**Kick-off memo: folding inspection drone**

Our patrol and inspection customers survey power lines, roofs and steel structures from a service van. One person drives, sets up and flies. They need a battery multirotor that folds, with RTK positioning.

**Volume:** 100 aircraft a year.

**What it must do**
- Carry a stabilised zoom camera that sees from straight down to 45° above the horizon, and 135° to each side.
- Let the camera come off by hand, so that up to 8 kg of other equipment can hang in its place.
- Hover for 0.9 hours with the camera and no other load.
- Detect obstacles 30 m away in every level direction.
- Hold position to centimetres, and know its heading beside steelwork, where a compass fails.

**Limits**
- Ready to fly, without the 8 kg load: no more than 10 kg.
- Folded and standing in the van: within 500 mm wide, 600 mm long and 600 mm high.
- In flight trim, all rotors stay within a round take-off mat 2 m across.
- Setting up, folding and changing the battery need no tools. A battery change takes under a minute.
- The chargers in the vans are for 45.6 V batteries, so the aircraft runs on that voltage.
- Outdoor use in rain and dust: IP54.

**Who makes it**
A small precision machining shop with its own electronics bench. It can't make large production moulds. It neither stocks carbon laminate nor lays it up, though finished carbon parts may be bought.

Please come back with a layout, the loads behind it, and an open list of what still has to be tested.

The designer's answer:

**1. What 8 kg asks of each rotor**

I budget 7.8 kg for the aircraft, so it takes off at 15.8 kg. That is 155 N, or 39 N a rotor with four. The load hangs where the camera sits, 115 mm ahead of the centre. Its moment is 78.5 N × 0.115 m = 9.0 N m. With the rotors 371 mm fore and aft, each front rotor carries 9.0 / (4 × 0.371) = 6 N more, so 45 N.

**2. Four rotors that fit the mat and the van**

Six rotors would survive a motor failure. On the 2 m mat, though, six 650 mm propellers need arms about 430 mm long. Hung downward, these put the shoulders near 510 mm and the top near 660 mm, unless the obstacle sensor is folded too. They also mean six latches to close. I take four rotors and accept that losing one loses the aircraft. So that it doesn't fall on someone, its manual forbids flight over people. To lift that ban, it needs a parachute whose own trigger also stops the rotors; its place, weight and lowest working height are to be worked out.

The rotor axes lie 1,046 mm apart on the diagonal. Blades sweep 664 mm and clear their neighbours by about 75 mm. The tips stay within 1.71 m.

**3. Arms that lift shuts**

Arms could fold level along the body. Two arms of 340 mm don't fit end to end in the 358 mm between shoulders, so they would overlap and run into the antenna booms. Their latches would also see flight loads. I fold the arms down instead: lift then presses the joint's faces together. Folded, the pods hang 31 mm above the ground.

- **Pin:** 45 N at 294 mm is 13.2 N m. Over the 25.5 mm from pin to top edge this gives 520 N, or 21 MPa in the 4 mm steel pin in double shear. The pin turns in a bronze bush.
- **Latch:** it only holds the arm up when the rotor isn't lifting. A full kilogram at the rotor needs 2.9 N m. The 180 N pull, 29 mm from the pin, gives 5.2 N m. The pull passes 1.2 mm under the lever's pin, so the lever stays shut, and a catch snaps over it.
- **Tubes:** phenolic laminate, as the shop has no carbon, except the stubs, legs and skids, which are bought in carbon (section 8). The arm is 30 mm outside and 27 mm inside. Three supply capacitors in its end measure 23.8 mm over their outsides, which a 22 mm bore wouldn't take.
- **Worst tube in flight:** the 25 × 22 mm stub in the body. At its block, 45 N × 382 mm over 614 mm³ is 28 MPa. At the controller's limit of 82 N it is 51 MPa.

**4. Rotor drive without gears**

A 180 rpm/V outrunner gives 0.053 N m/A. The propeller makes 51 N at about 3,500 rpm and 1.6 N m, which is 30 A in the phases. That covers the 45 N. The controller's limit of 33 A from the supply gives 82 N at 4,450 rpm, so four rotors reach 2.1 times the take-off weight.

The controllers could sit in the sealed body, but their heat would stay there. Each sits in a finned aluminium pod under its motor, in the propeller's wash. The motor plugs into it through three pins as the pod closes.

**5. Battery through the middle**

Under the belly, a pack 107 mm tall with its handle would take the load's room. I drop it in from above, through openings in two 7075 plates 2 mm thick and 30 mm apart, which laser-cut webs join. Twelve cells in series give 45.6 V and, at 14 Ah, 638 Wh. Four controllers and the converters draw 4 × 33 + 2 = 134 A at most; the pack gives 140 A. Two finger catches hold it, and two springs lift it when they open. An off-centre rib stops a reversed pack.

**6. A camera that gives way to a load**

The camera's shoe slides into an aluminium rail, and pinching two pads frees it once its locking pin is out. Other equipment uses the same rail, shoe and pin. Its weight goes through a plate and four posts to the frame, and doesn't pass the camera's rubber dampers. The shoe's barbs catch by only 0.9 mm, and 5.5 N on each pad frees them, so with them alone a swinging load could shake free and fall. A 5 mm steel pin therefore locks the shoe to the plate. It is pushed in from above, a rubber ring on it snaps under the plate, and it is pulled out by hand. If all 78.5 N pulls along the rail, the pin's 3.6 mm neck sees 78.5 × 2.4 / 4.6 = 41 MPa.

Geared servos would add backlash, which a long lens shows. I use direct-drive motors of 0.04 N m rated and 0.07 N m peak. If all 0.45 kg hangs 5 mm off an axis, it needs 0.45 × 9.81 × 0.005 = 0.022 N m. The same drive, with two 686 bearings, serves yaw, roll and pitch and both obstacle sensor axes. There are no brakes, so the camera hangs loose when switched off.

**7. Seeing and knowing where it is**

A 40 m single-point lidar turns endlessly on a slip ring. Its axis is 45 mm above anything else on the body. Two satellite antennas, 354 mm apart on side booms, give heading without a compass.

**8. Standing on two legs**

Each side has one 20 mm leg, splayed 14.5° and braced to the frame. The skids stand 409 mm apart. Rubber caps meet the ground. If half the take-off weight, 78 N, lands on one end of a skid, its 14 × 11 mm tube sees 78 × 162 / 167 = 76 MPa where the leg's fitting begins, so hard landings are to be tested. Laminate breaks near 100 MPa, so twice that load would snap it and bring the leg's 20 × 17 mm tube to 2 × 78 × 194 / 375 = 81 MPa. The leg, skid and stub tubes are therefore bought in carbon, in the same size.

**9. Leads across moving joints**

Each arm's leads end in a keyed, sealed connector in its root. They slide through a nylon guide, and a slack coil in the tube takes up the fold. In the camera, leads run through hollow spindles, and stop pins keep them from winding up.

**Making it at 100 a year**

- Hinges, pods, brackets and gimbal arms: milled aluminium. Inside corners follow the cutter, and paired eyes are reamed together.
- Motor bases, bells, shafts, joint housings and the locking pin: turned, with bearing seats cut in one chucking.
- Plates, webs and links: laser-cut. The two spiders are also bent.
- Shells, tray, battery case and covers: nylon powder printing, which needs no mould. Shell walls are 1.6 mm.
- Tubes: sawn and drilled, or bought so in carbon, then bonded and clocked with 2 mm pins.
- Skid caps: rubber, from one small mould.
- Bought: carbon tubes, blades, motor kits, cells, bearings, dampers, camera block, lidar, radios and connectors.

**Assembly**

1. Fit posts, stubs, side brackets, webs and two radios to the lower plate, then the upper plate with the modem.
2. Fit the tray with its boards, the upper shell, catches, booms, antennas and lidar.
3. Plug in the leads from below, then close the belly.
4. Add the camera mount, legs and skids.
5. Plug in each finished arm, then fit its hinge pin and clip.
6. Slide in the camera, push in its locking pin and drop in the battery.

For service, an arm comes off by its clip, pin and plug. Four shell screws, with the legs, braces and camera mount off, open the belly.

**Check against the brief**

| Target | Verdict |
|---|---|
| 8 kg load | Thrust met at 7.8 kg: 45 N needed, 51 N rated. If the aircraft reaches 10 kg it needs 50 N, and the motors' heat is to be tested. The stub tubes at 51 MPa, and the rail latch with its pin under a swinging load, are to be tested |
| 0.9 h hover | Missed at the estimated 8.9 kg; at 7.8 kg, to be tested. At 19.1 N a rotor, 586 W × (19.1/51)^1.5 = 134 W; four at 85 % efficiency plus 25 W of electronics take 657 W, so 0.97 h on a full discharge, which leaves only 7 % in reserve |
| 10 kg | Not shown: the 7.8 kg budget and the 8.9 kg estimate both lack the scanning lidar, so its weight is to be added and the parts weighed; missed with 20 Ah cells until plates and covers get lighter, as 8.9 + 1.1 = 10.0 kg leaves nothing for the larger cells' case |
| Folded size | Met: 439 × 514 × 531 mm |
| 2 m mat | Met: 1.71 m |
| Camera view | Travel met: 112° down, 62° up, 152° each side at the stops. A clear view is missed to the sides, where a leg (about 120° round) and the skids cross the picture, and upward, where the propellers do. Can you work with that? |
| Obstacles at 30 m | Range not shown: the module's nominal 40 m is to be tested through its pane, on dark steel in sunlight, and so is its successor's; coverage missed, with gaps of 1.9 m at 30 m |
| Position and heading | To be tested |
| No tools, battery in a minute | No tools met; time to be tested |
| 45.6 V | Met |
| IP54 | To be tested: foam gaskets, grommets and coated boards |

**Weak spots**

- Laminate tubes, aluminium plates and printed covers are heavy. The sum of the parts may come to 8.9 kg, an estimate still to be weighed. Without the scanning lidar that stays under 10 kg, but hover time would fall to about 0.8 h and miss its target. Cells of 20 Ah, 912 Wh, would hover even 10 kg for 0.97 h on a full discharge, which is to be tested, but need a bigger pack and add at least 1.1 kg, so plates and covers must get lighter. The pack's size and the weight to save are to be worked out.
- The lidar takes 2 s a turn at 180°/s and measures every 3.6°, so it can miss a thin wire. A bought scanning lidar with 40 m range and 0.2° steps must replace it. It must scan up and down too, as a flat scan is 5 m off level at 30 m when the aircraft leans 10°; wires are still to be tested. Its weight, supply and mount are to be worked out.
- The load sits ahead of the centre, so the front motors work harder.
- There is no stop button but the battery's power switch. A disarm command stops the rotors, and pulling the battery isolates everything. But nobody can safely reach switch or battery between turning propellers, so a second way to stop them from a distance, should that command fail, must be worked out before release.

The model that follows doesn't have the scanning lidar, the second way to stop the rotors, the larger cells, the lighter plates and covers or a parachute yet. The lidar and the second way to stop hold up its release. So do the larger cells and the lighter plates and covers, unless you accept a shorter hover.

design.py (build123d, millimetres) builds the pieces and their assembly, and ends with product, the parts list, where each made piece names the folder of its shop programs. Its other words: bodies: what moves as one, the first standing still; joins: how the copies of a body hold; joints: a tree, each at 0 in the pose drawn; stops: copies that meet at the end of a range; cables: drawn only; order: each copy with the way it comes from, and how far; show: about six seconds of the product at work; limbs: a latch, tab or flap that bends as part of its piece; carries: the load of its use; yearly: how many are made in a year; spec: the ratings, loads, sizes and flows of such a product; drives: what moves each axis; tools: tool points with their payload; balances: it walks, flies, swims or balances. Part 1 of 5:

FILE: design.py
"""Folding RTK quadcopter, 1047 mm wheelbase, standing on its skids with arms and blades folded."""

import functools
import math

from build123d import *


YEARLY = 100
PITCH = {2: 0.4, 2.5: 0.45, 3: 0.5, 4: 0.7, 5: 0.8}  # ISO coarse threads
CLEAR = {2: 2.4, 2.5: 2.9, 3: 3.4, 4: 4.5}  # clearance holes
PILOT = {2.2: 1.7, 2.9: 2.3}  # holes for tapping screws in nylon
BOND = 0.1  # adhesive gap, on the diameter
TIGHT = 0.02  # a dowel's hole is reamed so much under it
LEAD = 0.5  # lead-in chamfer
SHAFT_K5, BORE_K7 = 0.006, 0.004  # a ball bearing's seats: the shaft so much over its size, the housing so much under
KEY_PIN, LONG_PIN, KEY_HOLE, LEAD_HOLE = (2, 4), (2, 6), 2.1, 5  # a bonded pin clocks and stops each tube in its fitting; its hole; the hole for a thin lead
THIN_FOAM, THICK_FOAM, FOAM_LEFT = 1.5, 3, 2 / 3  # gaskets are drawn free; their grooves squeeze them by a third
WAVE_T, WAVE_GAP = 0.5, 0.6  # wave washers are drawn flat, and press in this gap
CABLE_GROMMET, POST_GROMMET, GROMMET_LIP = (6, 4), (8, 5), 1.5  # hole and bore

# Hull
MID_Z = 377  # height of the shoulders, where the two shells meet
HULL_ROWS = [(338, 72, 138), (340, 83, 150), (345, 91, 160), (354, 96, 168), (365, 99, 172), (377, 100, 173),
             (389, 99, 171), (399, 96, 165), (407, 91, 156), (413, 82, 144), (417, 70, 128)]  # height, half width, half length
HULL_FULLNESS = 4.2
HULL_FLOOR, HULL_TOP = HULL_ROWS[0][0], HULL_ROWS[-1][0]
SHELL_WALL = 1.6
SEAM_LAND, SEAM_FLANGE, SEAM_T = 0.9, 4.4, 2  # the shells bear on the land; the gasket lies between their flanges
SEAL_X, COLLAR_GAP, TONGUE_SEAL_X = -14.7, 1.4, 96.9  # foam collars round stub tubes and tongues
DRAINS, DRAIN_D = [(52, -45), (-52, 77)], 5  # from the battery's bay through the belly
SHOULDER_D, SHOULDER_BLEND = 31, 20
SHELL_SCREWS = [(x, y) for x in (-52, 52) for y in (-153, 153)]
SHELL_BOSS_D, SHELL_SCREW_Z, COVER_SCREW_Z = 9, 374, 415.2
BELLY_Z, BELLY_R = 316, 20
BELLY_TOP, BELLY_BOTTOM = ((-84, 84), (-68, 96)), ((-75, 75), (-60, 88))
WINDOW_Z, WINDOW_Y, WINDOW, PANE = 329, -67, (25, 10.5), (19, 6)
LAMP = (26, 4, 9)

# Frame
MOUTH_X, MOUTH_Y, ARM_SPLAY = 141, 179, 40  # the shoulders' mouths; each arm points 40 degrees off the x axis
PLATE_T, PLATE_GAP = 2, 30
LOWER_PLATE_Z, UPPER_PLATE_Z = MID_Z - PLATE_GAP / 2 - PLATE_T, MID_Z + PLATE_GAP / 2
PLATE_QUARTER = [(91, 40, 20), (88, 116, 10), (61, 143, 10), (40, 146, 20)]
PLATE_CABLE_WAY = (40, 112)
STUB_D, STUB_BORE, STUB_END, STUB_SHOULDER = 25, 22, -106, 2
STUB_BLOCK, STUB_BLOCK_HOLES = (24, 36), [(x, y) for x in (-7.5, 7.5) for y in (-14.5, 14.5)]
BLOCK_THREAD = 7.5
STUB_BLOCK_X = STUB_END - STUB_SHOULDER + STUB_BLOCK[0] / 2
WEB_X, WEB_Y, WEB_BAR, WEB_TAB, WEB_TABS = 78, (33, 100), 3.5, 8, (-24, 0, 24)  # trusses join the plates beside the battery, from side bracket to stub block
BRACKET_X, BRACKET_HALF, BRACKET_WAIST, BRACKET_HOLE_X = (75, 91), 28, 12, 83
LATCH_SCREW_Y, BRACKET_SCREW_Y = 24, 16
BRACKET_HOLES = [(BRACKET_HOLE_X, side * y) for y in (LATCH_SCREW_Y, BRACKET_SCREW_Y) for side in (1, -1)]
TONGUE_H, TONGUE_END, TONGUE_Y = 16, 106, (-32, 9)

# Arm hinge and its latch; x runs out along the arm from the mouth, z is up in flight
ROOT_HEAD, ROOT_SPIGOT, ROOT_BORE, MOUTH_D, MOUTH_DEPTH = 11, 24, 17, 21, 9
PIVOT, PIN_D, BUSH_D, LUG_R, LUG_Y = (4, 0, -10), 4, 6, 4.5, (7.1, 11.5)
KNUCKLE_HALF = 6.9
KEEPER_HALF, KEEPER_T, KEEPER_TOP, KEEPER_LIP = 5.5, 4, 22, 3
KEEPER_SCREW_Y = 2.6  # the bar bears on two set screws; a quarter turn past touching, they stretch the bowed links to a pull of 180 N
ROOT_KEY_X = -24
HARNESS_X, HARNESS_NOSE, HARNESS_PLUG_D, HARNESS_BARB = (-35, -21, -9), (12, 7), 15, 0.4  # the arm's connector in the root: back of its socket, the face where they meet, tail of its plug
SOCKET_HEAD, SOCKET_SPIGOT, SOCKET_BORE, SOCKET_WAY, SOCKET_WAY_Z, SOCKET_KEY_X = 15, 32, 23, 15, 3.5, 34
GUIDE_BORE, GUIDE_L, COIL_X, COIL_R, COIL_PITCH, COIL_TURNS = 11, 15, 62, 5.2, 45, 2  # the leads slide through a guide, and a slack coil in the tube takes up the fold
GROMMET_T, POWER_D, SIGNAL_D, COAX_D, POWER_V, SIGNAL_W, COAX_W = 3, 3.2, 1.6, 1.2, 2.3, 3.4, -3.2  # the leads in an arm, and their places across it
LATCH_PIN_D, LEVER_AT, BAIL_AT, BAR_AT = 3, (4.5, 20.5), (14, 20.5), (-6, 18)  # the pull passes 1.2 under the lever's pin
LATCH_LUG_HALF, LEVER_HALF, LEVER_WINDOW_X, LINK_Y, LINK_T, LINK_R = 2.4, 5.4, 31, 6, 2, 3
LINK_BOW, LINK_W = 5.5, 2  # the links are the latch's spring, 1500 N/mm together
LEVER_TOP = 27
LEVER_SHAPE = [(4.5, 17.5), (10.5, 17.5, 2), (12, 15.5), (15, 15.5), (24, 24.5, 3), (40, 24.5), (40, LEVER_TOP), (23, LEVER_TOP, 3), (18, 23.5, 3), (4.5, 23.5)]
SAFETY_X, SAFETY_HALF, SAFETY_BASE, SAFETY_T, SAFETY_BARB, SAFETY_TOP = (10, 22, 24, 27), 2.8, 1.5, 1.4, 1, 31.5  # the catch in the lever's window; along x: its base, leaf, barb and end
SAFETY_SCREW_X, SAFETY_OPEN = 12.4, 8
LEVER_OPEN, LEVER_SWING, BAIL_OPEN, BAIL_SWING = 80, 176, 90, (-23, 163)

# Arm and pod; the pod's origin is where the rotor's axis meets the tube's
TUBE_D, TUBE_BORE, ROTOR_X = 30, 27, 298
POD_D, POD_TOP, POD_BLEND, NECK_X, NECK_HALF, SEAT_END = 72, 10, 30, -88, 18, -40
POD_ROOM_D, POD_ROOM_TIP, POD_ROOM_Z, POD_WAY_HALF = 66, 27.5, (-4, 7), 10
HUMP_END, SPINE_HALF, SPINE_H, FIN_H, FIN_ROOT = -38, 6.5, 17.5, 13, 5.5
FIN_FIRST, FIN_PITCH, FIN_SLOT, NECK_SLOTS, ROUND_SLOTS = -70, 3.75, 2.5, 9, 19
EAR_R, EAR_H, EAR_NOTCH, EARS = 3.75, 7, 1.6, [(x, y) for x in (-84, -76.5) for y in (-21, 21)]
SLIT, GASKET_T, GASKET_END = 0.6, 1.5, -46  # each half stops short of the tube's axis
POD_KEY_X, TIP_SCREW_X, TIP_SCREW_Z = -68, 31.5, -6
TUBE_SPAN, TUBE_KEYS = (SOCKET_HEAD, ROTOR_X + SEAT_END), (SOCKET_KEY_X, ROTOR_X + POD_KEY_X)
SPINE_POCKETS = [(-31, -18), (-8, 8), (18, 26)]
LIGHT_R, LIGHT_HALF, LIGHT_Z, PIPE_X, PIPE_Y, PIPE_H = 42, 19, (-13, 5), 22.5, (5, 11), 4
ESC_D, ESC_FLAT, ESC_T, ESC_PAD, ESC_HOLES = 63, 26.5, 1.6, 0.5, [(-13, 0), (13, 0)]
ESC_Z = POD_ROOM_Z[0] + ESC_PAD
ESC_SUPPLY, ESC_SIGNAL = [(-24, -8), (-24, 8)], (-27.5, 0)  # pads of plus and minus, mouth of the signal socket
PHASES, PHASE_WAY_D, PHASE_PIN_D, PHASE_SOCKET = [(-12, 23), (0, 26), (12, 23)], 4.5, 3, (5, 8)  # the motor's pins plug into the controller as the pod shuts
CAPACITOR, CAPACITOR_X, POD_GROMMET_X, TUBE_DRAIN_D = (10, 16.5), -43.5, -59, 2  # the controller's bulk capacitors lie in the tube's end; the tube drains into the pod's slit
CAPACITORS, POD_LEADS = [[(r * math.cos(math.radians(a)), r * math.sin(math.radians(a))) for a in angles] for r, angles in ((6.9, (90, 210, 330)), (9, (150, 30)))]
TUBE_DRAIN_X = ROTOR_X + POD_GROMMET_X - 2
CLIP_X, CLIP_W, WHIP_D, WHIP_FROM, WHIP_TO = 203.5, 12, 10, 20, 82

# Motor: 6215 outrunner, 180 rpm/V, on two 698 bearings (8 x 19 x 6)
MOTOR_PILOT, MOTOR_HOLES = 23, [(17.5 * math.cos(math.radians(a)), 17.5 * math.sin(math.radians(a))) for a in (45, 135, 225, 315)]
PILOT_RELIEF = 0.2  # under the pilot and the lower bearing, so that the motor seats on its flange alone
MOTOR_BEARING, MOTOR_BEARING_Z, MOTOR_LIP_D = (8, 11.5, 12, 19, 6), (8.5, 27.5), 16.5
STATOR_D, STATOR_BORE, STATOR_Z, STATOR_H, SLOTS, POLES = 62, 28, 17.5, 15, 24, 28
RING_D, RING_Z = 68, (17, 33)
BELL_TOP, HUB_Z, SHAFT_SEAT, HEAD_ROOM, SHAFT_PILOT, SHAFT_THREAD = 41, 44, 10, 14, 6, 9
SHAFT_END, SHAFT_HEAD_Z, SHAFT_WASHER = 8.8, 43, (4.3, 11, 2)  # the shaft ends short, so its washer clamps both inner rings and their spacer
BASE_PROFILE = [(9.5 - BORE_K7 / 2, 9), (10, 8.5), (11.1, 8.5), (11.48, 8.9), (11.48, 10), (35.5, 10), (35.5, 12), (21.5, 12), (21.5, STATOR_Z),
                (13.97, STATOR_Z), (13.97, 34.5), (13.5, 35), (8.25, 35), (8.25, 33.5), (9.5 - BORE_K7 / 2, 33.5)]
BELL_PROFILE = [(34, 13), (34.4, 12.6), (35.5, 12.6), (35.5, 33.5), (34.5, 34.5), (31.8, 34.5), (31.8, 39), (33, 39), (33, 40.5), (32.5, BELL_TOP),
                (14, BELL_TOP), (14, HUB_Z), (HEAD_ROOM / 2, HUB_Z), (HEAD_ROOM / 2, SHAFT_HEAD_Z), (SHAFT_SEAT / 2, SHAFT_HEAD_Z), (SHAFT_SEAT / 2, 38.5), (30.6, 38.5), (30.6, RING_Z[1]), (34, RING_Z[1])]
SHAFT_PROFILE = [(0, SHAFT_END), (3.6, SHAFT_END), (4 + SHAFT_K5 / 2, SHAFT_END + 0.4), (4 + SHAFT_K5 / 2, 33.5), (4.7, 33.5), (5.02, 34.5), (5.02, SHAFT_HEAD_Z), (6.5, SHAFT_HEAD_Z),
                 (6.5, 43.9), (2.98, 43.9), (2.98, 46.1), (2.6, 46.5), (0, 46.5)]
SPACER_L = MOTOR_BEARING_Z[1] - MOTOR_BEARING_Z[0] - MOTOR_BEARING[4]
SPACER_PROFILE, SHAFT_SPACER_PROFILE = [[(a, 0), (b, 0), (b, SPACER_L), (a, SPACER_L)] for a, b in ((8.5, 9.46), (4.05, 5.2))]

# Propeller: two folding blades of 7.9 inch pitch that sweep 664; 51 N of thrust at about 3500 rpm and 1.6 N m
HUB_T, HUB_CAP_T, HUB_OVAL, BLADE_BOLT_Y, BLADE_ROOT_D, BLADE_ROOT_T = 3, 2, (14, 34), 24, 30, 7
BLADE_BORE, SLIP_D, SLIP_T = 7, 20, 0.5  # a blade turns on a sleeve, between two washers that a wave spring presses
HUB_HOLES = [(x, y) for x in (-7.7, 7.7) for y in (-6.4, 6.4)]
HUB_VENT_Y, HUB_VENT_D = 15, 4.5
BLADE_Z = HUB_Z + HUB_T + SLIP_T + BLADE_ROOT_T / 2
SLEEVE_L = BLADE_ROOT_T + 2 * SLIP_T + WAVE_GAP
HUB_CAP_Z = HUB_Z + HUB_T + SLEEVE_L
SLEEVE_PROFILE = [(2.05, 0), (3.47, 0), (3.47, SLEEVE_L - 0.3), (3.17, SLEEVE_L), (2.05, SLEEVE_L)]
BLADE_ROWS = [(5, 13, 0, -12, 0, 5), (16, 16, 0.5, -12, -1, 5), (28, 18, 2.5, -15, -4, 5.5), (47, 19, 4.5, -28, -9, 6), (77, 20, 5, -35, -12, 5.5), (119, 21, 3, -33, -9, 4.8),
              (172, 21, 2, -23, -5, 3.8), (235, 20, 1, -11, -3, 2.8), (287, 18, 1, -3, -1, 2)]  # radius, leading edge y and z, trailing edge y and z, thickness
BLADE_TIP_ROWS = [BLADE_ROWS[-1], (297, 0, -0.5, -11, -2, 1.4), (308, -16, -3, -20, -3.5, 0.8)]
BLADE_TOE, BLADE_ASIDE, BLADE_SWING = 2, 12, (216, 220)  # the trailing edge ends the swing on the hub plate, the leading edge on the cap

# Battery: twelve pouch cells, 45.6 V, 14 Ah
BATTERY, BATTERY_R, BATTERY_Z, BATTERY_WALL = (131, 184), 14, (352, 439), 1.5
CELL, CELLS, CELL_PITCH = (10, 150, 72), 12, 10.2
CELL_Z = BATTERY_Z[0] + 2
MANAGER_Z = CELL_Z + CELL[2] + 1
LID_TOP, LID_INSET, LID_SCREWS = 444, 12, [*[(x, y) for x in (-54, -26, 26, 54) for y in (-83, 83)], (-60, 0), (60, 0)]
BATTERY_RIM, LID_BOSS_D, LID_POST_D, BUTTON_AT, BUTTON_D = 3.8, 9, 5.4, (46, 0), 10
HANDLE_HALF, HANDLE_Y, HANDLE_TOP = 12, 88, 459
WELL, WELL_Z, WELL_R = (64, 90), 433.8, 10  # gives the fingers 20 under the handle
BMS, PLUG, PLUG_Y = (90, 100, 3), (28, 10, 14), 83
PLUG_EAR_Z, PLUG_BOSS_D, PLUG_SEAL, PLUG_SCREWS = (11, 13), 6.6, (34, 15.6), [(-17.5, PLUG_Y), (17.5, PLUG_Y)]
TRAY_PLAY, TRAY_WALL, TRAY_FLOOR, BAY_FLANGE = 0.5, 1.5, 2, 4
SUMP_Z, LAND_Z = BATTERY_Z[0] - 1.5, BATTERY_Z[0] - 0.4  # water runs under the pack to the drains; the lands take the pack when it is pressed home
TRAY_Z = SUMP_Z - TRAY_FLOOR
RIB_PLAY, RIB_W, RIB_X, RIB_Y = 0.2, 6, 22, 60  # ribs in the tray locate the pack
KEY_X, KEY_DEPTH, KEY_TOP = (37, 43), 3, 380  # an off-centre rib stops a reversed pack 19 above the blades
EJECTOR_WIRE, EJECTOR_D, EJECTOR_COILS, EJECTOR_FREE, EJECTOR_L = 1.1, 11, 5, 27, 15  # 32 N each: they hold the pack against its catches, and lift it 3 when these open
TRAY = [size + 2 * (TRAY_PLAY + TRAY_WALL) for size in BATTERY]
TRAY_R = BATTERY_R + TRAY_PLAY + TRAY_WALL
CATCH_Z, CATCH_BASE_T, CATCH_X, CATCH_T, CATCH_HALF, CATCH_TAB_X, CATCH_TAB_Z = 412, 5, 68, 1.4, 13, 80, (437.1, 441.6)
SCREW_SEAL = (3, 6.2)  # a foam ring round each catch screw and cover screw
CATCH_STOP = [(72.4, 436.4), (75.5, 435.4)]  # the tab lands on it 0.4 after the lug is free
CATCH_REACH, CATCH_LUG_HALF, CATCH_LUG_Z, CATCH_LUG_TIP = 2.2, 6.5, (429.6, CATCH_TAB_Z[0]), 1.2  # the battery's lug stands in a window of the leaf, so a pull doesn't bend it open

# Boards and radios
PDB, PDB_T, PDB_Y, PDB_Z, PDB_HOLES = (134, 60), 2, 38, 341, [(x, y) for x in (-45, 45) for y in (-25, 25)]
FLIGHT, FLIGHT_T, FLIGHT_Y, FLIGHT_Z, FLIGHT_HOLES = (52, 54), 1.6, -30, 339.4, [(x, y) for x in (-15.25, 15.25) for y in (-15.25, 15.25)]  # 30.5 mm pattern
PDB_OUTLETS, PDB_INLET, PDB_INLET_D, PDB_PORT_X, XT60 = (32, 22), (10, 22), 4.4, 8.5, (7.2, 15.4, 4.2)  # XT60PW socket: pitch, pins to nose, height of its axis
FLIGHT_PORTS = {"front left": (-20, -27), "rtk": (-12, -27), "gimbal": (-4, -27), "inertial": (-26, -12), "front right": (20, -27), "modem": (26, 4), "lidar": (26, -4), "link": (-26, 5),
                "puck": (-26, -4), "rear left": (-20, 27), "power": (-PDB_PORT_X, 27), "ground": (3.2, 27), "lamp": (11.6, 27), "rear right": (20, 27)}  # mouths of the sockets
PDB_TAPS, PDB_PEG_D, PDB_PEG_Y = {"gimbal": (58, -30), "lidar": (-58, 30)}, 3, 25.4  # mouths of the 12 V Micro-Fit sockets, and their pegs
INERTIAL, INERTIAL_AT = (20, 26, 12), (-54, -42)
RADIO, RADIO_Y, RADIO_HOLE_X = (56, 26, 11), 130, 22
SENSOR_X, SENSOR_Y, SENSOR_Z, SENSOR_SCREWS, SENSOR = (-28, 28), (-5, 39), 277, [(-22, 17), (22, 17)], (32, 30, 16)

# Landing gear; a leg's origin is its pivot, and it runs down its own z
LEG_X, LEG_Y, LEG_SPLAY, LEG_L, LEG_D, LEG_BORE, LEG_FROM = 110, -20, 14.5, 377, 20, 17, 17
FITTING_D, SOCKET_Z, TANG_T, TANG_R, LEG_SCREW_D = 23, (-48, -12), 11.8, 7, 5
LEG_EYE, LEG_EYE_D, LEG_EYE_T, LEG_EYE_Z = (14.5, -42), 3, 3, (-48, -36)  # a lashing eye on each socket
SOCKET_KEY_Z, TEE_KEY_Z = -26, 26
COLLAR_Z, COLLAR_H, COLLAR_PIN_X, FORK_HALF, FORK_SLOT = -101, 17, -19, 6, 5
BRACE_TOP, BRACE_D, BRACE_END_D, BRACE_FLAT_T, BRACE_EYE_R, BRACE_FLAT_L = (66, 305), 8, 10, 4.8, 4, 7
FOOT_X, FOOT_HALF, FOOT_T, FOOT_HOLES = (56, 75), 14, 3, [(62.5, -10), (62.5, 10)]
HANGER_HALF, HANGER_T, HANGER_X, HANGER_FOOT_X, HANGER_FOOT_T = 8, 4, (72, 78.5), (58, 67), 6  # carries a brace's foot from the frame
SKID_D, SKID_BORE, SKID_HALF, TEE_D, TEE_HALF, TEE_H = 14, 11, 194, 22, 32, 44
CAP_PROFILE = [(0, 0), (9, 0), (12, 4), (12, 21), (10, 26), (7.03, 26), (7.03, 4), (0, 4)]

# Antennas
BOOM_D, BOOM_BORE, BOOM_X, ANTENNA_X = 12, 10, (92, 172), 177
BOOM_SLEEVE_D, BOOM_KEYS, MAST_KEYS = 15, (103, 164), (390, 447.5)
ANTENNA_Z, ANTENNA_COLLAR, RADOME, FLUTES = 385, (32, 26), (24, 38), 8
SMA_D, SMA_Z = 6.35, (3.6, 9.5)  # SMA thread 1/4-36
SMA_FLANGE, SMA_HOLES = (5.7, 16, 1.6), [(0, -6.1), (0, 6.1)]  # SMA two-hole flange
MAST_X, MAST_D, MAST_BORE, MAST_Z = -115, 9, 7, (385, 451)
PUCK_Z, PUCK_NECK, PUCK_NECK_Z = 457, 17, (444, 451)
PUCK_SCREWS, PUCK_SCREW_Z, PUCK_BOSS_Z = [(24 * math.cos(math.radians(a)), 24 * math.sin(math.radians(a))) for a in (90, 210, 330)], 453.8, 455.5
PUCK_BASE_PROFILE = [(4.55, 444), (8, 444), (8, 451), (22, 451.5), (29, 454), (31, PUCK_Z), (29.5, PUCK_Z), (29.5, 458.5), (28.3, 458.5), (28, 455.5),
                     (21.5, 453.2), (21.5, 453), (3, 453), (3, 451), (4.55, 451)]
PUCK_LID_PROFILE = [(31, PUCK_Z), (30.6, 459.5), (26, 462), (19, 463.5), (16, 466), (0, 466), (0, 464.6), (15.5, 464.6), (18.4, 462.2), (25.5, 460.7),
                    (29.65, 458.7), (29.65, PUCK_Z)]

# Direct-drive joint, five alike; z runs from its nose to its tail. Frameless motor 25 x 5, two 686 bearings (6 x 13 x 5), bonded under preload.
# Three screws hold its flange, one its side. Motor leads and cables are soldered from the back of the board, and then the cap is glued on.
JOINT_D, JOINT_COLLAR, JOINT_L, JOINT_FLANGE_D, JOINT_FACE, JOINT_PILOT = 27, 1, 29, 17, 4, 7
JOINT_BEARING, JOINT_BEARING_Z = (6, 8.2, 8.6, 13, 5), (1, 6)
JOINT_HOLES = [(6.25 * math.cos(math.radians(a)), 6.25 * math.sin(math.radians(a))) for a in (60, 180, 300)]
JOINT_STATOR_Z, JOINT_BOARD_Z, JOINT_BOARD_D, JOINT_BOARD_T = 13.5, 23, 24.4, 1
MAGNET, MAGNET_TOP = (11, 2.5), 21.7  # gives the angle sensor 54 to 78 mT
STOP_PIN, STOP_OUT, STOP_R, STOP_ANGLE, STOP_SLOT = (2, 10), 5.5, 10, 270, 3  # a pin in the housing's nose runs in an arc slot of the next link
STOP_DEPTH = STOP_OUT + 0.4
STOP_AT = (STOP_R * math.cos(math.radians(STOP_ANGLE)), STOP_R * math.sin(math.radians(STOP_ANGLE)))
JOINT_TRAVEL = {0: (-152, 152), 1: (-45, 45), 2: (-112, 62), 4: (-92, 92)}  # from stop to stop; the lidar's yaw is endless
SLIP_RING, SLIP_RING_Z, SLIP_PORT_D, SLIP_PORT_X = (5.9, 10), 24.5, 2.5, 7
JOINT_WAY, JOINT_CAP_WAY, JOINT_PORT_D, JOINT_PORT_Z = 3.5, CABLE_GROMMET[0], 2, 27.1  # cable ways: spindle, open cap, closed cap
JOINT_SCREW_R, JOINT_SCREW_Z, JOINT_SCREW_THREAD, JOINT_SCREW_ANGLES = 15, 7.5, 4.4, (0, 180, 90, 270, 270)
JOINT_PAD_X, JOINT_LEADS = 8, [(x, 9.3) for x in (-2.8, 0, 2.8)]  # where cables and motor leads meet the board
HOUSING_PROFILE = [(5.5, 0), (14.5, 0), (14.5, 1), (13.47, 1), (13.47, 25.7), (13.2, 26), (12.5, 26), (12.5, JOINT_STATOR_Z), (11.75, JOINT_STATOR_Z), (11.75, 11), (6.9, 11), (6.51, 10.6),
                   (6.51, 1), (5.5, 1)]
SPINDLE_PROFILE = [(1.75, -5), (3.2, -5), (3.48, -4.7), (3.48, -4), (8.5, -4), (8.5, -0.5), (4, -0.5), (4, 1), (3 + SHAFT_K5 / 2, 1), (3 + SHAFT_K5 / 2, MAGNET_TOP - 0.3),
                   (2.7, MAGNET_TOP), (1.75, MAGNET_TOP)]
JOINT_CAP_PROFILE = [(11, 24), (12.1, 24), (12.47, 24.4), (12.47, 26), (13.4, 26), (13.4, 28.5), (12.9, 29), (0, 29), (0, 28.1), (11, 28.1)]
BOARD_RING_PROFILE = [(11.6, JOINT_STATOR_Z + 5), (12.45, JOINT_STATOR_Z + 5), (12.45, JOINT_BOARD_Z), (11.6, JOINT_BOARD_Z)]
IDLER_PROFILE = [(0, -4.8), (2.7, -4.8), (2.985, -4.5), (2.985, 0), (3.97, 0), (3.97, 7.5), (7, 7.5), (7, 8.3), (6.5, 8.8), (0, 8.8)]
IDLER_D, IDLER_L, IDLER_KEY_X = 8, 7.5, -40.6

# Camera gimbal
GIMBAL_Y, POST_D, POST_THREAD, POSTS = -115, 5, 7.5, [(x, y) for x in (-46.5, 46.5) for y in (-136, -102)]
MOUNT_Z, MOUNT_T, MOUNT = 316, 2, (102, 52)
RAIL, RAIL_T, RAIL_SLOT, RAIL_HOLES = (68, 52), 4, 2, [(x, y) for x in (-30.5, 30.5) for y in (-9, 18)]
SHOE_HALF, SHOE_NECK, SHOE_Y, SHOE_Z, SHOE_HOLES = 26, 19.8, (-26, 20), 311.5, [(x, y) for x in (-12, 12) for y in (-12, 12)]
BARB_Y, BARB, SHOE_ARM, SHOE_ARM_Y, SHOE_PAD_Y, SHOE_PLAY = -22, 0.9, 4, -3, (-36, -28.5), 0.1  # 5.5 N on each pad frees its barb
CONTACT, CONTACT_FLANGE, CONTACT_POLES, CONTACT_PITCH = (14, 6), (18, 3), 10, 1.27
RAMP_HALF, RAMP_Y, RAMP_DEPTH = 7.5, 4, 1  # it lifts the contact pins on to their pads as the shoe slides in
LOCK_Y, LOCK_D, LOCK_WAY, LOCK_RING, LOCK_GROOVE = -18, 5, 6, (3.6, 5.5, 1), 1.3  # a pin through the mount plate locks the shoe; its hole in the shoe, its rubber ring and the ring's groove
SPIDER_T, SPIDER_BEND, SPIDER_R, SPIDER_K, SPIDER_PAD_R, SPIDER_PLATE_Y, SPIDER_LEG = 1.5, 22, 1.5, 0.38, 7.5, 28, 9
UPPER_SPIDER, LOWER_SPIDER = (310, 302, 25), (305, 289, 42)  # underside of the middle, underside of the pads, slope
DAMPERS, DAMPER_D, DAMPER_HOLE = [(x, y) for x in (-51, 51) for y in (-45, 45)], 14, 7
DAMPER_LIP, TETHER_TOP, TETHER_COLLAR_Z, TETHER_HEAD = 1.2, 313, 308, (10, 1.2)  # an anti-drop pin stands in each damper; its collar catches after 3
YAW_NOSE_Z, YAW_FLANGE, YAW_FLANGE_Z, YAW_HOUSING_D, YAW_HOUSING_Z, YAW_HOLES = 272, 44, 299, 34, 277, [(x, y) for x in (-13.5, 13.5) for y in (-17.5, 17.5)]
CONTROL_BOX, CONTROL_BOX_Z, CONTROL_SCREWS = ((-21, 21), (23, 41)), 284, [(-14.5, 32), (14.5, 32)]
CONTROL_WALL, CONTROL_COVER_T, CONTROL_PORT, CONTROL_PORT_Z = 1.4, 1, (7, 3), 302
CAN_D, CAN_Z, YAW_ARM_HALF, YAW_ARM_T, YAW_ARM_Y, YAW_ARM_R = 32, (259, 276.5), 9, 8, 56, 28
CAMERA_Z, ROLL_NOSE_Y, PITCH_NOSE_X, GIMBAL_RING_D, GIMBAL_RING_L = 196, 62, -26, 30, 18
CAMERA_AHEAD = 20  # of the yaw axis, so that the camera balances the roll motor
ROLL_BAR_T, ROLL_HALF, ROLL_SIDE_X, IDLER_ARM_X, IDLER_ARM_HOLES = 7, 8, (-34, -27), (38, 41), (-4, 4)
GROOVE, GROOVE_X, GROOVE_Y = 3, -6.5, 25  # cable grooves in the arms
YAW_SLEEVE, ROLL_SLEEVE = (3, 4.9, 2), (2, 2.9, 4)  # they line the holes from the spindles to the grooves
CAMERA_X, CAMERA, CAMERA_Y, CAMERA_CORNER, CAMERA_WALL, BEZEL_T, LENS_D = 6.5, (57, 58), (-38, 40), 7, 1.6, 7, 42
BARREL_D = 40  # the bezel pilots the lens
BEZEL_SCREWS, ZOOM, ZOOM_Y, ZOOM_SCREW_X = [(x, z) for x in (-22, 22) for z in (-22.5, 22.5)], 38, (-26, 32), 12
VENT_RIBS, VENT_PITCH, VENT, SIDE_CAP_D = 7, 3.4, (2.2, 3), 22
SINK_HALF, SINK_Y, SINK_LIP, SINK_FOOT = 13.5, (-34, 32), 1.2, ((-6, 6), (-20, 24))  # the ribbed roof is a heat sink; its foot holds a pad on the zoom block
SINK_PAD = [(a + 1, b - 1) for a, b in SINK_FOOT]
CARD_DOOR, CARD_NOSE, CARD_Z, CARD_STUD_X = (15, 5), (12.4, 2.4), -17, -16  # for the microSD card

# Lidar
LIDAR_Y, FOLD_Z, LIDAR_NOSE_Z, LIDAR_Z = 165, 441, 478, 511
PEDESTAL_D, PEDESTAL_Z, PEDESTAL_BASE_TOP, PEDESTAL_EAR_X, FOLD_R = 33, (447, 475), 461, (7, 12.15), 6
PEDESTAL_WAY = (18, 12)
STAND_Y, STAND_HALF, STAND_T, STAND_CHEEK_X, STAND_SCREWS = (100, 132), 26, 3, (12.2, 16.5), [(x, y) for x in (-21.5, 21.5) for y in (106, 124)]
YOKE_X, YOKE_HUB_X, YOKE_HUB_D, YOKE_Z, YOKE_HALF = (37.5, 42), 45, 21, (481.5, 486.5), 7
HEAD_X, HEAD, HEAD_CORNER, HEAD_WALL, HEAD_HUB_X, HEAD_FRONT = (-33, 25), (36, 38), 3.5, 1.6, -36.2, -14.5
HEAD_PANE, HEAD_PANE_X, PANE_T = (21, 23), (-15.5, 6.8), 1.5

CUT = Mode.SUBTRACT
X, Y, Z = Vector(1, 0, 0), Vector(0, 1, 0), Vector(0, 0, 1)
SKETCH_PLANES = {"X": (Plane.YZ, 1), "Y": (Plane.XZ, -1), "Z": (Plane.XY, 1)}


# ---------------------------------------------------------------- features


def both(half):
    return (-half, half)


def outline(points):
    """A closed outline through (a, b) or (a, b, corner radius)."""
    with BuildSketch() as sketch:
        with BuildLine():
            Polyline([p[:2] for p in points], close=True)
        make_face()
        for p in points:
            if len(p) > 2 and p[2]:
                fillet(sketch.vertices().sort_by_distance((p[0], p[1], 0))[0], p[2])
    return sketch.sketch


def rectangle(a, b, r=0):
    return outline([(a[0], b[0], r), (a[1], b[0], r), (a[1], b[1], r), (a[0], b[1], r)])


def octagon(width, height, corner):
    a, b = width / 2, height / 2
    return outline([(a, corner - b), (a, b - corner), (a - corner, b), (corner - a, b), (-a, b - corner), (-a, corner - b), (corner - a, -b), (a - corner, -b)])


def oblong(length, width):
    with BuildSketch() as sketch:
        SlotOverall(length, width)
    return sketch.sketch


def laid(axis, sketch, at):
    """The sketch across an axis: its coordinates are (y, z) across X, (x, z) across Y and (x, y) across Z."""
    plane, sense = SKETCH_PLANES[axis]
    return plane.offset(sense * at) * sketch


def prism(axis, shape, span, mode=Mode.ADD):
    """Extrudes a sketch or an outline's points along an axis, over a span."""
    sketch = outline(shape) if isinstance(shape, list) else shape
    extrude(laid(axis, sketch, min(span)), amount=abs(span[1] - span[0]), dir={"X": X, "Y": Y, "Z": Z}[axis], mode=mode)


def block(x, y, z, r=0, mode=Mode.ADD):
    prism("Z", rectangle(sorted(x), sorted(y), r), z, mode)


def rod(axis, d, span, at=(0, 0), mode=Mode.ADD):
    with BuildSketch() as sketch:
        with Locations(*(at if isinstance(at, list) else [at])):
            Circle(d / 2)
    prism(axis, sketch.sketch, span, mode)


def hole(axis, d, span, at=(0, 0)):
    rod(axis, d, span, at, CUT)


def tapped(axis, d, mouth, depth, at=(0, 0)):
    """A blind thread from the mouth over a signed depth, with the tap drill's run-on."""
    hole(axis, d, (mouth, mouth + depth), at)
    hole(axis, d - PITCH[d], (mouth, mouth + depth + math.copysign(2 * PITCH[d], depth)), at)


def turned(profile, axis="Z", at=(0, 0), mode=Mode.ADD):
    """Revolves (radius, place along the axis) about an axis."""
    origin, radial, along = {"X": ((0, *at), Y, X), "Y": ((at[0], 0, at[1]), Z, Y), "Z": ((*at, 0), X, Z)}[axis]
    revolve(Plane(origin, x_dir=radial, z_dir=radial.cross(along)) * outline(profile), Axis(origin, along), mode=mode)


def lead_in(axis, d, mouth, inward, at=(0, 0), size=LEAD):
    turned([(0, mouth), (d / 2 + size, mouth), (d / 2, mouth + inward * size), (0, mouth + inward * size)], axis, at, CUT)


def channel(d, points, bend):
    """A round cable way through the points."""
    with BuildLine() as path:
        FilletPolyline(*points, radius=bend)
    with BuildSketch(Plane(points[0], z_dir=Vector(points[1]) - Vector(points[0]))) as section:
        Circle(d / 2)
    sweep(section.sketch, path.line, mode=CUT)


def tube(d, bore, span, axis="Z"):
    rod(axis, d, span)
    hole(axis, bore, span)


def facing(point, z, x=None):
    return Location(Plane(Vector(point), x_dir=x, z_dir=z))


def at(frame, x=0, y=0, z=0):
    return (frame * Pos(x, y, z)).position


def way(frame, direction):
    return at(frame, *direction) - frame.position


# ---------------------------------------------------------------- places

CORNERS = [(-1, -1), (1, -1), (1, 1), (-1, 1)]
ARM_NAMES = ["front left", "front right", "rear right", "rear left"]
ROOTS = [Location((sx * MOUTH_X, sy * MOUTH_Y, MID_Z), (0, 0, sy * (ARM_SPLAY if sx > 0 else 180 - ARM_SPLAY))) for sx, sy in CORNERS]
ARMS = [root * Pos(PIVOT) * Rot(0, 90, 0) * Pos(-Vector(PIVOT)) for root in ROOTS]
PODS = [arm * Pos(ROTOR_X, 0, 0) for arm in ARMS]
BLADES = [Pos(0, side * BLADE_BOLT_Y, BLADE_Z) * Rot(0, 0, 180 + side * BLADE_TOE) for side in (1, -1)]
SIDES = [Location(), Rot(0, 0, 180)]
GEAR = [Pos(0, LEG_Y, 0) * side for side in SIDES]
LEG = Pos(LEG_X, 0, MID_Z) * Rot(0, -LEG_SPLAY, 0)
LEGS = [side * LEG for side in GEAR]
BRACE_FOOT, BRACE_HEAD = (LEG * Pos(COLLAR_PIN_X, 0, COLLAR_Z)).position, Vector(BRACE_TOP[0], 0, BRACE_TOP[1])
BRACE_L = (BRACE_HEAD - BRACE_FOOT).length
BRACE = facing(BRACE_FOOT, BRACE_HEAD - BRACE_FOOT, Y.cross(BRACE_HEAD - BRACE_FOOT))
GIMBAL = Pos(0, GIMBAL_Y, 0)
CRADLE = Pos(0, GIMBAL_Y - CAMERA_AHEAD, CAMERA_Z)
CAMERA_AT = CRADLE * Pos(CAMERA_X, 0, 0)
LIDAR = Pos(0, LIDAR_Y, 0)
HEAD_AT = Pos(0, LIDAR_Y, LIDAR_Z)
JOINTS = [facing((0, GIMBAL_Y, YAW_NOSE_Z), Z, Y), CRADLE * facing((0, ROLL_NOSE_Y, 0), Y, Z), CRADLE * facing((PITCH_NOSE_X, 0, 0), -X, Y),
          facing((0, LIDAR_Y, LIDAR_NOSE_Z), -Z, -Y), HEAD_AT * facing((YOKE_X[0] - JOINT_FACE, 0, 0), -X, -Z)]
HOUSINGS = [joint * Rot(0, 0, angle) for joint, angle in zip(JOINTS, JOINT_SCREW_ANGLES)]
JOINT_SCREWS = [housing * facing((JOINT_SCREW_R, 0, JOINT_SCREW_Z), X) for housing in HOUSINGS]
STOP_PINS = {k: HOUSINGS[k] * Pos(*STOP_AT, -STOP_OUT) for k in JOINT_TRAVEL}
JOINT_GRIP = [5, 5, 3, 3, 5]  # metal or nylon under the heads of each joint's flange screws
SIDE_CAP_X = CAMERA[0] / 2 + 2.5
IDLERS = [CAMERA_AT * facing((SIDE_CAP_X, 0, 0), X), HEAD_AT * facing((HEAD_HUB_X, 0, 0), -X)]
PDB_AT = Pos(0, PDB_Y, PDB_Z) * Rot(0, 180, 0)
FLIGHT_AT = Pos(0, FLIGHT_Y, FLIGHT_Z)
RADIOS = [Pos(0, -RADIO_Y, LOWER_PLATE_Z + PLATE_T), Pos(0, RADIO_Y, LOWER_PLATE_Z + PLATE_T), Pos(0, RADIO_Y, UPPER_PLATE_Z) * Rot(0, 180, 0)]
BLOCK_SCREWS = [tuple((root * Pos(STUB_BLOCK_X + x, y, 0)).position)[:2] for root in ROOTS for x, y in STUB_BLOCK_HOLES]
COVER_SCREWS = [place for place in BLOCK_SCREWS if math.isclose(abs(place[1]), min(abs(y) for _, y in BLOCK_SCREWS))]
WEBS = [facing((sx * WEB_X - PLATE_T / 2, sy * sum(WEB_Y) / 2, MID_Z), X, Y) for sx, sy in CORNERS]
BRACKET_SCREWS = [(sx * BRACKET_HOLE_X, sy * BRACKET_SCREW_Y) for sx in (1, -1) for sy in (-1, 1)]
LATCH_SCREWS = [(sx * BRACKET_HOLE_X, sy * LATCH_SCREW_Y) for sx in (1, -1) for sy in (-1, 1)]
HANGER_HOLES = [(BRACKET_HOLE_X, -LEG_Y - y) for y in (LATCH_SCREW_Y, BRACKET_SCREW_Y)]
FOOT_SCREWS = [(sx * x, LEG_Y + y) for sx in (1, -1) for x, y in FOOT_HOLES]
SIDE_WAY_X, LIDAR_WAY_Y, GROUND_WAY = 71.2, 111.5, (FLIGHT_PORTS["ground"][0], 3)  # cable ways


# ---------------------------------------------------------------- shells


def hull_section(z, half_width, half_length):
    points = []
    for k in range(32):
        c, s = math.cos(k * math.pi / 16), math.sin(k * math.pi / 16)
        r = (abs(c) ** HULL_FULLNESS + abs(s) ** HULL_FULLNESS) ** (-1 / HULL_FULLNESS)
        points.append((half_width * r * c, half_length * r * s, z))
    return Wire([Edge.make_spline(points, periodic=True, parameters=list(range(33)))])


def hull(up, inset=0.0):
    """The upper (1) or lower (-1) half of the body with its four blended shoulders, so far inside the skin; a room reaches past the parting."""
    rows = [(HULL_FLOOR + inset, *HULL_ROWS[0][1:])]
    for below, (z, a, b), above in zip(HULL_ROWS, HULL_ROWS[1:], HULL_ROWS[2:]):
        lean = math.atan2(above[1] - below[1], above[0] - below[0])
        rows.append((z + inset * math.sin(lean), a - inset * math.cos(lean), b - inset * math.cos(lean)))
    rows.append((HULL_TOP - inset, *HULL_ROWS[-1][1:]))
    with BuildPart() as body:
        add(Solid.make_loft([hull_section(*row) for row in rows]))
        with Locations(*[root * facing((inset - ROOT_HEAD - 0.2, 0, 0), -X, -up * Z) for root in ROOTS]):
            Cylinder(SHOULDER_D / 2 - inset, 90, align=(Align.CENTER, Align.CENTER, Align.MIN))
        block(both(MOUTH_X + 20), both(MOUTH_Y + 20), (MID_Z - up * inset / 2, MID_Z + up * 50), mode=Mode.INTERSECT)
        roots = [e for e in body.edges().filter_by(GeomType.BSPLINE) if 5 < up * (e.center().Z - MID_Z) < SHOULDER_D and abs(e.center().Y) > MOUTH_Y / 2]
        fillet(roots, SHOULDER_BLEND + inset)
    return body.part


def hull_room(up, bosses, ribs=()):
    """The room inside the skin, less the bosses (diameter, heights, places) and ribs (x, y, z, corner radius) that stand in it."""
    with BuildPart() as room:
        add(hull(up, SHELL_WALL))
        for d, z, places in bosses:
            hole("Z", d, z, places)
        for rib in ribs:
            block(*rib, mode=CUT)
    return room.part


def along_stubs(end):
    return [Pos(0, 0, -MID_Z) * root * Pos(end, 0, 0) for root in ROOTS]


def parting(inset, end):
    """The body's outline where the shells meet, so far inside the skin, with its shoulders up to a place along the arms."""
    _, a, b = next(row for row in HULL_ROWS if row[0] == MID_Z)
    with BuildSketch() as plan:
        add(Face(hull_section(0, a - inset, b - inset)))
        with Locations(*along_stubs(end)):
            Rectangle(90, SHOULDER_D - 2 * inset, align=(Align.MAX, Align.CENTER))
        fillet([v for v in plan.vertices() if abs(v.Y) > MOUTH_Y / 2 and math.dist((abs(v.X), abs(v.Y)), (MOUTH_X, MOUTH_Y)) > SHOULDER_D], SHOULDER_BLEND + inset)
    return plan.sketch


def seam(outer, inner, play):
    """The strips between two insets; they end at the collars, and leave the stub tubes so much room."""
    with BuildSketch() as strips:
        add(parting(outer, SEAL_X))
        add(parting(inner, SEAL_X + 3), mode=CUT)
        with Locations(*along_stubs(0)):
            Rectangle(90, STUB_D + 2 * play, align=(Align.MAX, Align.CENTER), mode=CUT)
        add(rectangle(both(TONGUE_END), (TONGUE_Y[0] - COLLAR_GAP, TONGUE_Y[1] + COLLAR_GAP)), mode=CUT)
    return strips.sketch


def seam_gasket(near):
    strips = seam(SEAM_LAND + 0.1, SEAM_FLANGE - 0.1, 0).faces()
    with BuildPart() as gasket:
        prism("Z", min(strips, key=lambda strip: strip.distance_to((*near, 0))), (0, THIN_FOAM))
    return gasket.part


def make_end_gasket():
    return seam_gasket((0, MOUTH_Y))


def make_front_side_gasket():
    return seam_gasket((TONGUE_END, -MOUTH_Y / 2))


def make_rear_side_gasket():
    return seam_gasket((TONGUE_END, MOUTH_Y / 2))


def make_shoulder_seal():
    with BuildPart() as seal:
        tube(STUB_D + 2 * COLLAR_GAP / FOAM_LEFT, STUB_D, (0, THICK_FOAM))
    return seal.part


def make_tongue_seal():
    width, wall = TONGUE_Y[1] - TONGUE_Y[0], COLLAR_GAP / FOAM_LEFT
    with BuildPart() as seal:
        block(both(width / 2 + wall), both(TONGUE_H / 2 + wall), (0, THICK_FOAM), 1)
        block(both(width / 2), both(TONGUE_H / 2), (0, THICK_FOAM), mode=CUT)
    return seal.part


def belly(inset, top):
    share = [(z - BELLY_Z) / (HULL_FLOOR - BELLY_Z) for z in (BELLY_Z + inset, top)]
    spans = [[[low + (high - low) * t + sense * inset for low, high, sense in zip(a, b, (1, -1))] for a, b in zip(BELLY_BOTTOM, BELLY_TOP)] for t in share]
    return [laid("Z", rectangle(*span, BELLY_R - inset), z) for span, z in zip(spans, (BELLY_Z + inset, top))]


def tongue_windows():
    for side in (1, -1):
        block((side * BRACKET_X[1], side * TONGUE_END), (TONGUE_Y[0] - COLLAR_GAP, TONGUE_Y[1] + COLLAR_GAP), [MID_Z + z for z in both(TONGUE_H / 2 + COLLAR_GAP)], mode=CUT)


def make_upper_shell():
    ear_top, groove = UPPER_PLATE_Z + PLATE_T + TRAY_FLOOR, MID_Z + THIN_FOAM * FOAM_LEFT
    bay_x, bay_y, bay_r = TRAY[0] / 2 + 0.3, TRAY[1] / 2 + 0.3, TRAY_R + 0.3
    sole = ear_top + THICK_FOAM * FOAM_LEFT  # the collar round the bay bears on the gasket with a flange
    collar = [(both(bay_x + wall), both(bay_y + wall), (sole, top), bay_r + wall) for wall, top in ((SHELL_WALL, HULL_TOP), (BAY_FLANGE, sole + SEAM_T))]
    seats = (both(TONGUE_END), both(LATCH_SCREW_Y + 7), (CATCH_Z - 2, HULL_TOP))
    ribs = [((x - 1, x + 1), (bay_y, MOUTH_Y), (HULL_TOP - 12, HULL_TOP)) for x in both(STAND_SCREWS[-1][0])]  # under the lidar's stand
    bosses = [(SHELL_BOSS_D - 2, (MID_Z - 2, HULL_TOP), SHELL_SCREWS), (SHELL_BOSS_D - 2, (HULL_TOP - 9, HULL_TOP + 1), STAND_SCREWS)]
    with BuildPart() as shell:
        add(hull(1))
        add(hull_room(1, bosses, [*collar, seats, *ribs]), mode=CUT)
        prism("Z", seam(SEAM_LAND, SEAM_FLANGE, 0.3), (groove, groove + SEAM_T))
        prism("Z", seam(SEAM_LAND, SEAM_FLANGE, 0.3), (MID_Z - 1, groove), CUT)
        for side in (1, -1):  # seats of the battery catches
            seat = (side * (TRAY[0] / 2 - 1), side * (BRACKET_HOLE_X + 4.5)), both(LATCH_SCREW_Y + 5)
            block(*seat, (CATCH_Z - 3, CATCH_Z), 3)
            block((seat[0][0], side * 95), both(LATCH_SCREW_Y + 5.3), (CATCH_Z, HULL_TOP + 1), mode=CUT)
        rod("Z", SHELL_BOSS_D, (ear_top, CATCH_Z - 1), LATCH_SCREWS)
        hole("Z", CLEAR[3], (ear_top, HULL_TOP), LATCH_SCREWS)
        rod("Z", SHELL_BOSS_D - 1, (UPPER_PLATE_Z + PLATE_T, COVER_SCREW_Z), COVER_SCREWS)
        hole("Z", SHELL_BOSS_D - 1.6, (COVER_SCREW_Z, HULL_TOP), COVER_SCREWS)
        hole("Z", CLEAR[3], (UPPER_PLATE_Z, HULL_TOP), COVER_SCREWS)
        hole("Z", SCREW_SEAL[1], (CATCH_Z - THIN_FOAM * FOAM_LEFT, CATCH_Z), LATCH_SCREWS)
        hole("Z", SCREW_SEAL[1], (UPPER_PLATE_Z, UPPER_PLATE_Z + PLATE_T + THIN_FOAM * FOAM_LEFT), COVER_SCREWS)
        block(both(bay_x), both(bay_y), (ear_top, HULL_TOP + 1), bay_r, CUT)
        hole("Z", PILOT[2.9], (MID_Z, MID_Z + 12), SHELL_SCREWS)
        hole("Z", PILOT[2.9], (HULL_TOP - 7.5, HULL_TOP + 1), STAND_SCREWS)
        hole("Z", CABLE_GROMMET[0], (HULL_TOP - 4, HULL_TOP + 1), (0, LIDAR_WAY_Y))
        tongue_windows()
    return shell.part


def make_lower_shell():
    with BuildPart() as shell:
        add(hull(-1))
        loft(belly(0, HULL_FLOOR + 8))
        prism("Y", Pos(0, WINDOW_Z) * oblong(WINDOW[0] + 1, WINDOW[1] + 1), (WINDOW_Y + 1, WINDOW_Y + 6))
        add(hull_room(-1, [(SHELL_BOSS_D, (HULL_FLOOR, MID_Z + 2), SHELL_SCREWS)]), mode=CUT)
        prism("Z", seam(SEAM_LAND, SEAM_FLANGE, 0.3), (MID_Z - SEAM_T, MID_Z))
        loft(belly(SHELL_WALL, HULL_FLOOR + 8), mode=CUT)
        block(both(LAMP[0] / 2 + 2), (WINDOW_Y + 4, WINDOW_Y + 8), (WINDOW_Z - 7, WINDOW_Z + 7))  # seat of the status lamp
        prism("Y", Pos(0, WINDOW_Z) * oblong(WINDOW[0] + 0.3, WINDOW[1] + 0.3), (WINDOW_Y - 1, WINDOW_Y + 1), CUT)
        prism("Y", Pos(0, WINDOW_Z) * oblong(PANE[0] + 2.6, PANE[1] + 2.6), (WINDOW_Y, WINDOW_Y + 9), CUT)
        hole("Z", 6.4, (HULL_FLOOR - 1, SHELL_SCREW_Z), SHELL_SCREWS)
        hole("Z", CLEAR[3], (SHELL_SCREW_Z, MID_Z), SHELL_SCREWS)
        hole("Z", POST_GROMMET[0], (HULL_FLOOR - 1, HULL_FLOOR + 4), POSTS)
        hole("Z", CABLE_GROMMET[0], (HULL_FLOOR - 1, HULL_FLOOR + 4), (0, GIMBAL_Y))
        hole("Z", CLEAR[3], (BELLY_Z, BELLY_Z + SHELL_WALL), [*FOOT_SCREWS, *SENSOR_SCREWS])
        hole("Z", CABLE_GROMMET[0], (BELLY_Z, BELLY_Z + SHELL_WALL), GROUND_WAY)
        hole("Z", DRAIN_D + 0.5, (BELLY_Z, BELLY_Z + SHELL_WALL), DRAINS)
        tongue_windows()
    return shell.part


def make_window_bezel():
    with BuildPart() as bezel:
        prism("Y", oblong(*WINDOW), (0, 1))
        prism("Y", oblong(PANE[0] + 2.4, PANE[1] + 2.4), (1, 4))
        prism("Y", oblong(PANE[0] - 1.6, PANE[1] - 1.6), (0, 4), CUT)
        prism("Y", oblong(PANE[0] + 0.2, PANE[1] + 0.2), (0, PANE_T + 0.3), CUT)
    return bezel.part


def make_window_pane():
    with BuildPart() as pane:
        prism("Z", oblong(*PANE), (0, PANE_T))
    return pane.part


def make_status_lamp():
    with BuildPart() as lamp:
        block(both(LAMP[0] / 2), (0, LAMP[1]), both(LAMP[2] / 2))
        rod("Y", 3, (-2, 0), [(x, 0) for x in (-5, 0, 5)])
    return lamp.part

def make_sensor_housing():
    with BuildPart() as housing:
        block(SENSOR_X, SENSOR_Y, (SENSOR_Z, BELLY_Z), 5)
        chamfer(housing.edges().group_by(Axis.Z)[0], 1)
        block((SENSOR_X[0] + 1.6, SENSOR_X[1] - 1.6), (SENSOR_Y[0] + 1.6, SENSOR_Y[1] - 1.6), (SENSOR_Z + 2, BELLY_Z), 3.4, CUT)
        for x, y in SENSOR_SCREWS:
            block((x - math.copysign(3.5, x), x + math.copysign(5, x)), (y - 3.5, y + 3.5), (BELLY_Z - 11, BELLY_Z))
        hole("Z", PILOT[2.9], (BELLY_Z - 9, BELLY_Z), SENSOR_SCREWS)
        hole("Z", 11.4, (SENSOR_Z, SENSOR_Z + 2), [(x, SENSOR_SCREWS[0][1]) for x in (-8, 8)])
    return housing.part


def make_ground_sensor():
    with BuildPart() as sensor:
        block(both(SENSOR[0] / 2), both(SENSOR[1] / 2), (0, SENSOR[2]), 2)
        rod("Z", 11, (-1.8, 0), [(-8, 0), (8, 0)])
    return sensor.part


# ---------------------------------------------------------------- frame


def plate_holes(upper):
    radios = [(x, y) for x in both(RADIO_HOLE_X) for y in ((RADIO_Y,) if upper else both(RADIO_Y))]
    return [*BLOCK_SCREWS, *BRACKET_SCREWS, *LATCH_SCREWS, *radios, *([] if upper else POSTS)]


def frame_plate(upper):
    right = [*[(x, -y, r) for x, y, r in reversed(PLATE_QUARTER)], *PLATE_QUARTER]
    span = (0, PLATE_T)
    with BuildPart() as plate:
        prism("Z", [*right, *[(-x, -y, r) for x, y, r in right]], span)
        block(both(TRAY[0] / 2 + 0.5), both(TRAY[1] / 2 + 0.5), span, TRAY_R + 0.5, CUT)
        if upper:
            hole("Z", CABLE_GROMMET[0], span, (0, LIDAR_WAY_Y))
            block(both(PLATE_CABLE_WAY[0]), (-136, -108), span, 8, CUT)
        else:
            block(both(PLATE_CABLE_WAY[0]), both(PLATE_CABLE_WAY[1]), span, 6, CUT)
            block(both(BRACKET_X[0] - 0.5), both(5), span, 3, CUT)
        hole("Z", CLEAR[3], span, plate_holes(upper))
        with Locations(*[(sx * WEB_X, sy * sum(WEB_Y) / 2 + tab) for sx, sy in CORNERS for tab in WEB_TABS]):
            Box(PLATE_T + 2 * BOND, WEB_TAB + 2 * BOND, 3 * PLATE_T, mode=CUT)
    return plate.part


def make_upper_plate():
    return frame_plate(True)


def make_lower_plate():
    return frame_plate(False)


def make_frame_web():
    half, top, span = (WEB_Y[1] - WEB_Y[0]) / 2, PLATE_GAP / 2, (0, PLATE_T)
    x, y = half - WEB_BAR, top - WEB_BAR
    with BuildPart() as web:
        block(both(half), both(top), span)
        for tab in WEB_TABS:
            block((tab - WEB_TAB / 2, tab + WEB_TAB / 2), both(top + PLATE_T), span)
        prism("Z", [(WEB_BAR - x, -y, 1.5), (x - WEB_BAR, -y, 1.5), (0, y - WEB_BAR, 3)], span, CUT)
        for side in (1, -1):
            prism("Z", [(side * x, WEB_BAR - y, 1.5), (side * x, y, 3), (side * WEB_BAR, y, 1.5)], span, CUT)
    return web.part


def make_stub_block():
    with BuildPart() as part:
        block(both(STUB_BLOCK[0] / 2), both(STUB_BLOCK[1] / 2), both(PLATE_GAP / 2))
        hole("X", STUB_BORE, both(STUB_BLOCK[0] / 2))
        hole("X", STUB_D + BOND, (STUB_END - STUB_BLOCK_X, STUB_BLOCK[0] / 2))
        hole("Z", KEY_HOLE, (0, PLATE_GAP))
        lead_in("X", STUB_D + BOND, STUB_BLOCK[0] / 2, -1)
        for side in (1, -1):
            tapped("Z", 3, side * PLATE_GAP / 2, -side * BLOCK_THREAD, STUB_BLOCK_HOLES)
    return part.part


def make_stub_tube():
    with BuildPart() as part:
        tube(STUB_D, STUB_BORE, (STUB_END, -ROOT_HEAD), "X")
        hole("Z", KEY_HOLE, (0, STUB_D), [(ROOT_KEY_X, 0), (STUB_BLOCK_X, 0)])
    return part.part


def make_side_bracket():
    half = TONGUE_H / 2
    with BuildPart() as part:
        block(BRACKET_X, (TONGUE_Y[0], BRACKET_HALF), both(PLATE_GAP / 2))
        for side in (1, -1):
            prism("X", rectangle(both(BRACKET_WAIST), sorted((side * half, side * PLATE_GAP)), 5.5), BRACKET_X, CUT)
        block((BRACKET_X[1], TONGUE_END), TONGUE_Y, both(half))
        cheeks = (TONGUE_Y[0], 2 * LEG_Y - TONGUE_Y[0])
        block((TONGUE_END, LEG_X), cheeks, both(half))
        rod("Y", TONGUE_H, cheeks, (LEG_X, 0))
        block((LEG_X - TANG_R - 2.5, LEG_X + 20), (LEG_Y - TANG_T / 2 - 0.1, LEG_Y + TANG_T / 2 + 0.1), both(half), 2, CUT)
        hole("Y", LEG_SCREW_D + 0.1, (cheeks[0], LEG_Y), (LEG_X, 0))
        hole("Y", LEG_SCREW_D, (LEG_Y, cheeks[1]), (LEG_X, 0))
        hole("Y", KEY_HOLE, (0, TONGUE_Y[1]), (BOOM_KEYS[0], 0))
        hole("X", BOOM_D + BOND, (BOOM_X[0], TONGUE_END))
        lead_in("X", BOOM_D + BOND, TONGUE_END, -1)
        hole("X", 8, (BRACKET_X[0], BOOM_X[0]))
        for y in (-1, 1):  # pockets that save weight
            prism("X", rectangle(sorted((y * 6, y * (BRACKET_HALF - 2))), both(4.5), 4), (BRACKET_X[0], BRACKET_X[1] - 2), CUT)
        for side in (1, -1):
            tapped("Z", 3, side * PLATE_GAP / 2, -side * BLOCK_THREAD, BRACKET_HOLES)
    return part.part


def round_plug(size, margin, z, mode=Mode.ADD):
    block(both(size[0] / 2 + margin), [PLUG_Y + y for y in both(size[1] / 2 + margin)], z, mode=mode)
